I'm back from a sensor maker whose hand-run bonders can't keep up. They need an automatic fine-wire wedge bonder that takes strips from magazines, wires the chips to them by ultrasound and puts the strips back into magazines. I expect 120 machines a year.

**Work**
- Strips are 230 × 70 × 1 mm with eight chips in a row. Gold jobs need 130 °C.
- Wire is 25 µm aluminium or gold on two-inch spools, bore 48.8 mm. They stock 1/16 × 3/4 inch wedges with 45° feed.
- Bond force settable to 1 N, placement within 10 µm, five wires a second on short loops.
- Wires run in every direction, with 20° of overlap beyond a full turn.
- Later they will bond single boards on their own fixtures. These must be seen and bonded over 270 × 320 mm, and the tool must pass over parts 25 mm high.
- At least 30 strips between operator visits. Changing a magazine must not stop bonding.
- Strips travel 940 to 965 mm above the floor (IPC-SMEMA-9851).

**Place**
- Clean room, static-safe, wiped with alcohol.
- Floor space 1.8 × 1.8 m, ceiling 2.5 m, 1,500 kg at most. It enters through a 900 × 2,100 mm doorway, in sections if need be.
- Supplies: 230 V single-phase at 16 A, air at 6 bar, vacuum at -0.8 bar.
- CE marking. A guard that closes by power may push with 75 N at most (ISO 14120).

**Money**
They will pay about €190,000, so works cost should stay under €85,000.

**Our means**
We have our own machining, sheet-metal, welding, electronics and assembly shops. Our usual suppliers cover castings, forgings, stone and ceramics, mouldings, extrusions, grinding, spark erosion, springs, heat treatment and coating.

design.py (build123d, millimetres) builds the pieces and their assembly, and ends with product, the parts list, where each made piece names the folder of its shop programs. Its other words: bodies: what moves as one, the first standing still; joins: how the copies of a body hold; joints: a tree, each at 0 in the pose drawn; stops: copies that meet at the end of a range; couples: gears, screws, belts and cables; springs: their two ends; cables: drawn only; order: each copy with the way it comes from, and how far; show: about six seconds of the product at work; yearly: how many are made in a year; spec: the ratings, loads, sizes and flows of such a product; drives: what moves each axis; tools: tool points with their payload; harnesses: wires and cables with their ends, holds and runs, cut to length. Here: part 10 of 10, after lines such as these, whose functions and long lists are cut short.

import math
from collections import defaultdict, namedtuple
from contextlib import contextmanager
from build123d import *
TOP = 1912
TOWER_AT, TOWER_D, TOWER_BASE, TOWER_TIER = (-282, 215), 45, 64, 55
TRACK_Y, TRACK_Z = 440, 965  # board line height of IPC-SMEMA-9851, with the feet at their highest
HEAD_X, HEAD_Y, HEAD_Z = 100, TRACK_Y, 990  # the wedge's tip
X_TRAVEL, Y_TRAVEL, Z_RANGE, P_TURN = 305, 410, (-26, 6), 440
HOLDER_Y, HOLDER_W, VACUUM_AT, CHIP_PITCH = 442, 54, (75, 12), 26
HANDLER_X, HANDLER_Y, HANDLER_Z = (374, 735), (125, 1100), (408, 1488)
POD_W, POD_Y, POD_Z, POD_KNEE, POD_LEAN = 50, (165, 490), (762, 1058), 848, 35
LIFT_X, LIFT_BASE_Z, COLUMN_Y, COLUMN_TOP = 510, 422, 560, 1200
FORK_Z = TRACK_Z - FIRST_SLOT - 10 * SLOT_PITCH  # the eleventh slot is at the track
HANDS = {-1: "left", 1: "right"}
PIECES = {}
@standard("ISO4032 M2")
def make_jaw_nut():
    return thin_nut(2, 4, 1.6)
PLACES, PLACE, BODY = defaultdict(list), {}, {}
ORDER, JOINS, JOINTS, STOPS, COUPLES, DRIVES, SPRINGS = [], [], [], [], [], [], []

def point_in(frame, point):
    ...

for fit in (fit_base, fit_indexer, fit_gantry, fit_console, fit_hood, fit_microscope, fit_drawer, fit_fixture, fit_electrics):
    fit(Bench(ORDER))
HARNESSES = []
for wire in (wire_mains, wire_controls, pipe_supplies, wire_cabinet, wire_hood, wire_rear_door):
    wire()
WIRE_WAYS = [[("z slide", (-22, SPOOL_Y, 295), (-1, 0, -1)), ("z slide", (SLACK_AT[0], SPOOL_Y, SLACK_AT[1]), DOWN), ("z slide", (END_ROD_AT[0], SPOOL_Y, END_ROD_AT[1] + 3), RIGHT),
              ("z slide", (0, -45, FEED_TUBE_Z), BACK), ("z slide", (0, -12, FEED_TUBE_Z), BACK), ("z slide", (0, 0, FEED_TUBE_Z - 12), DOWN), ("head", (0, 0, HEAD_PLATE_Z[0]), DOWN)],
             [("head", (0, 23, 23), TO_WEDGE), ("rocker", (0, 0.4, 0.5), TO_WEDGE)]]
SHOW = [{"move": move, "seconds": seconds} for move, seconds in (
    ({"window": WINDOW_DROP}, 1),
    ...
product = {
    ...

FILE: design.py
    "pieces": PIECES,
    "bodies": {body: [copy for copy in BODY if BODY[copy] == body] for body in dict.fromkeys(BODY.values())},
    "joins": JOINS,
    "joints": JOINTS,
    "stops": STOPS,
    "couples": COUPLES,
    "springs": SPRINGS,
    "drives": DRIVES,
    "tools": [{"on": "Wedge-1", "at": [HEAD_X, HEAD_Y, HEAD_Z], "payload_kg": 0.15},
              {"on": "Vacuum plate-1", "at": [0, TRACK_Y, TRACK_Z], "payload_kg": 0.5},
              *[{"on": f"Lift fork-{n}", "at": [hand * LIFT_X, TRACK_Y, FORK_Z], "payload_kg": 5} for n, hand in enumerate(HANDS, 1)]],
    # 230 V 16 A, 3 x 2.5 mm2 by the left gland: terminals, isolator, breaker, filter. By the first branch breaker, 0.75 mm2: computer 250 W, fan 19 W, 24 V supply.
    # 230 V behind the drive breaker, 1.5 mm2: 48 V supply. Behind both contactors too: four servo drives; by the second branch breaker, heater relay and cut-out, two heaters of 100 W.
    # Servo drives, 3 A, each by a screened motor cable and an encoder cable: left and right Y coil (Y chains), X coil and P motor (right Y chain, X chain).
    # 48 V 10 A, its minus earthed, 1.5 mm2: by an 8 A fuse and their rail bus, seven small drives (Z coil, gripper, two traverses, two lifts, spool);
    # by a 2 A fuse, the generator board (transducer, force coil, feed, clamp, touchdown sensor, camera).
    # 24 V 20 A, by four fuses of 2 A: interface board (tower, ring light, the island's CAN node with nozzle, jet and vacuum valves, lift brakes, sensors, keys, buttons), servo logic, safety relay, monitor.
    # Sensors of each handler, by its distribution box: two homes, a magazine on the fork and on each ledge, a strip across the gap; pusher home. On the island: holder down, pusher out, vacuum.
    # Safety relay, two channels, three zones. Any guard drops the torque of servos, Z, spool and gripper, and +24V_VALVES (jaw, holder); the window drops the contactors too.
    # A handler's door or hatch, from which a hand reaches through the strip's passage, also drops the torque of its own lift and traverse, once the lift's brake is set,
    # and on the input side +24V_PUSHER. The three stop buttons drop all of these, +24V_WINDOW (its valve and its brake's release)
    # and the dump valve, which vents the island.
    # Earth bar: inlet, filter, both supplies, servo drives, heater, computer, fan, wrist socket, and the studs of box, rear door, cabinet, hood and handlers.
    # Air, 6 bar: lockable shut-off, regulator, dump valve, valve island; 4 mm hoses to gripper jaw, holder, slack nozzle, threading jet, the window's brake, at 4 bar to shut and 1.5 bar to open the window, and at 2 bar the pusher.
    # Vacuum: by its valve to the heater block.
    "cables": [{"d": 0.025, "finish": "aluminium", "through": [[body, point_in(Pos(HEAD_X, HEAD_Y, HEAD_Z), at), way] for body, at, way in run]} for run in WIRE_WAYS],
    "harnesses": HARNESSES,
    "order": ORDER,
    "show": SHOW,
    "spec": {"size": [2 * (HANDLER_X[1] + POD_W), None, TOP + 2 * TOWER_BASE + 3 * TOWER_TIER],
             "grams": 1300000,
             "work": [*[{"drive": axis, "by": "motor", "out": axis, "travel": travel} for axis, travel in
                        (("x axis", X_TRAVEL), ("y axis", Y_TRAVEL), ("z axis", Z_RANGE[1] - Z_RANGE[0]), ("p axis", P_TURN))],
                      {"drive": "rocker", "by": "motor", "out": "rocker", "travel": 1, "newtons": 1.5, "rated": 3.3}],
             "volts": 230, "watts": 1200, "bar": 6, "range_c": [20, 150],
             "hot": {f"Cartridge heater-{n}": 200 for n in (1, 2)},  # their sheaths, with the block at 150
             "flows": [{"of": "air", "bar": -0.8, "in": point_in(PLACE["Vacuum plate-1"], (0, TRACK_Y - HOLDER_Y, 6)), "out": point_in(PLACE["Air fitting-2"], (0, 0, 10)), "bore": 1}],
             "mates": [["Wedge-1", "bond tool"], ["Horn-1", "bond horn"]]},
}
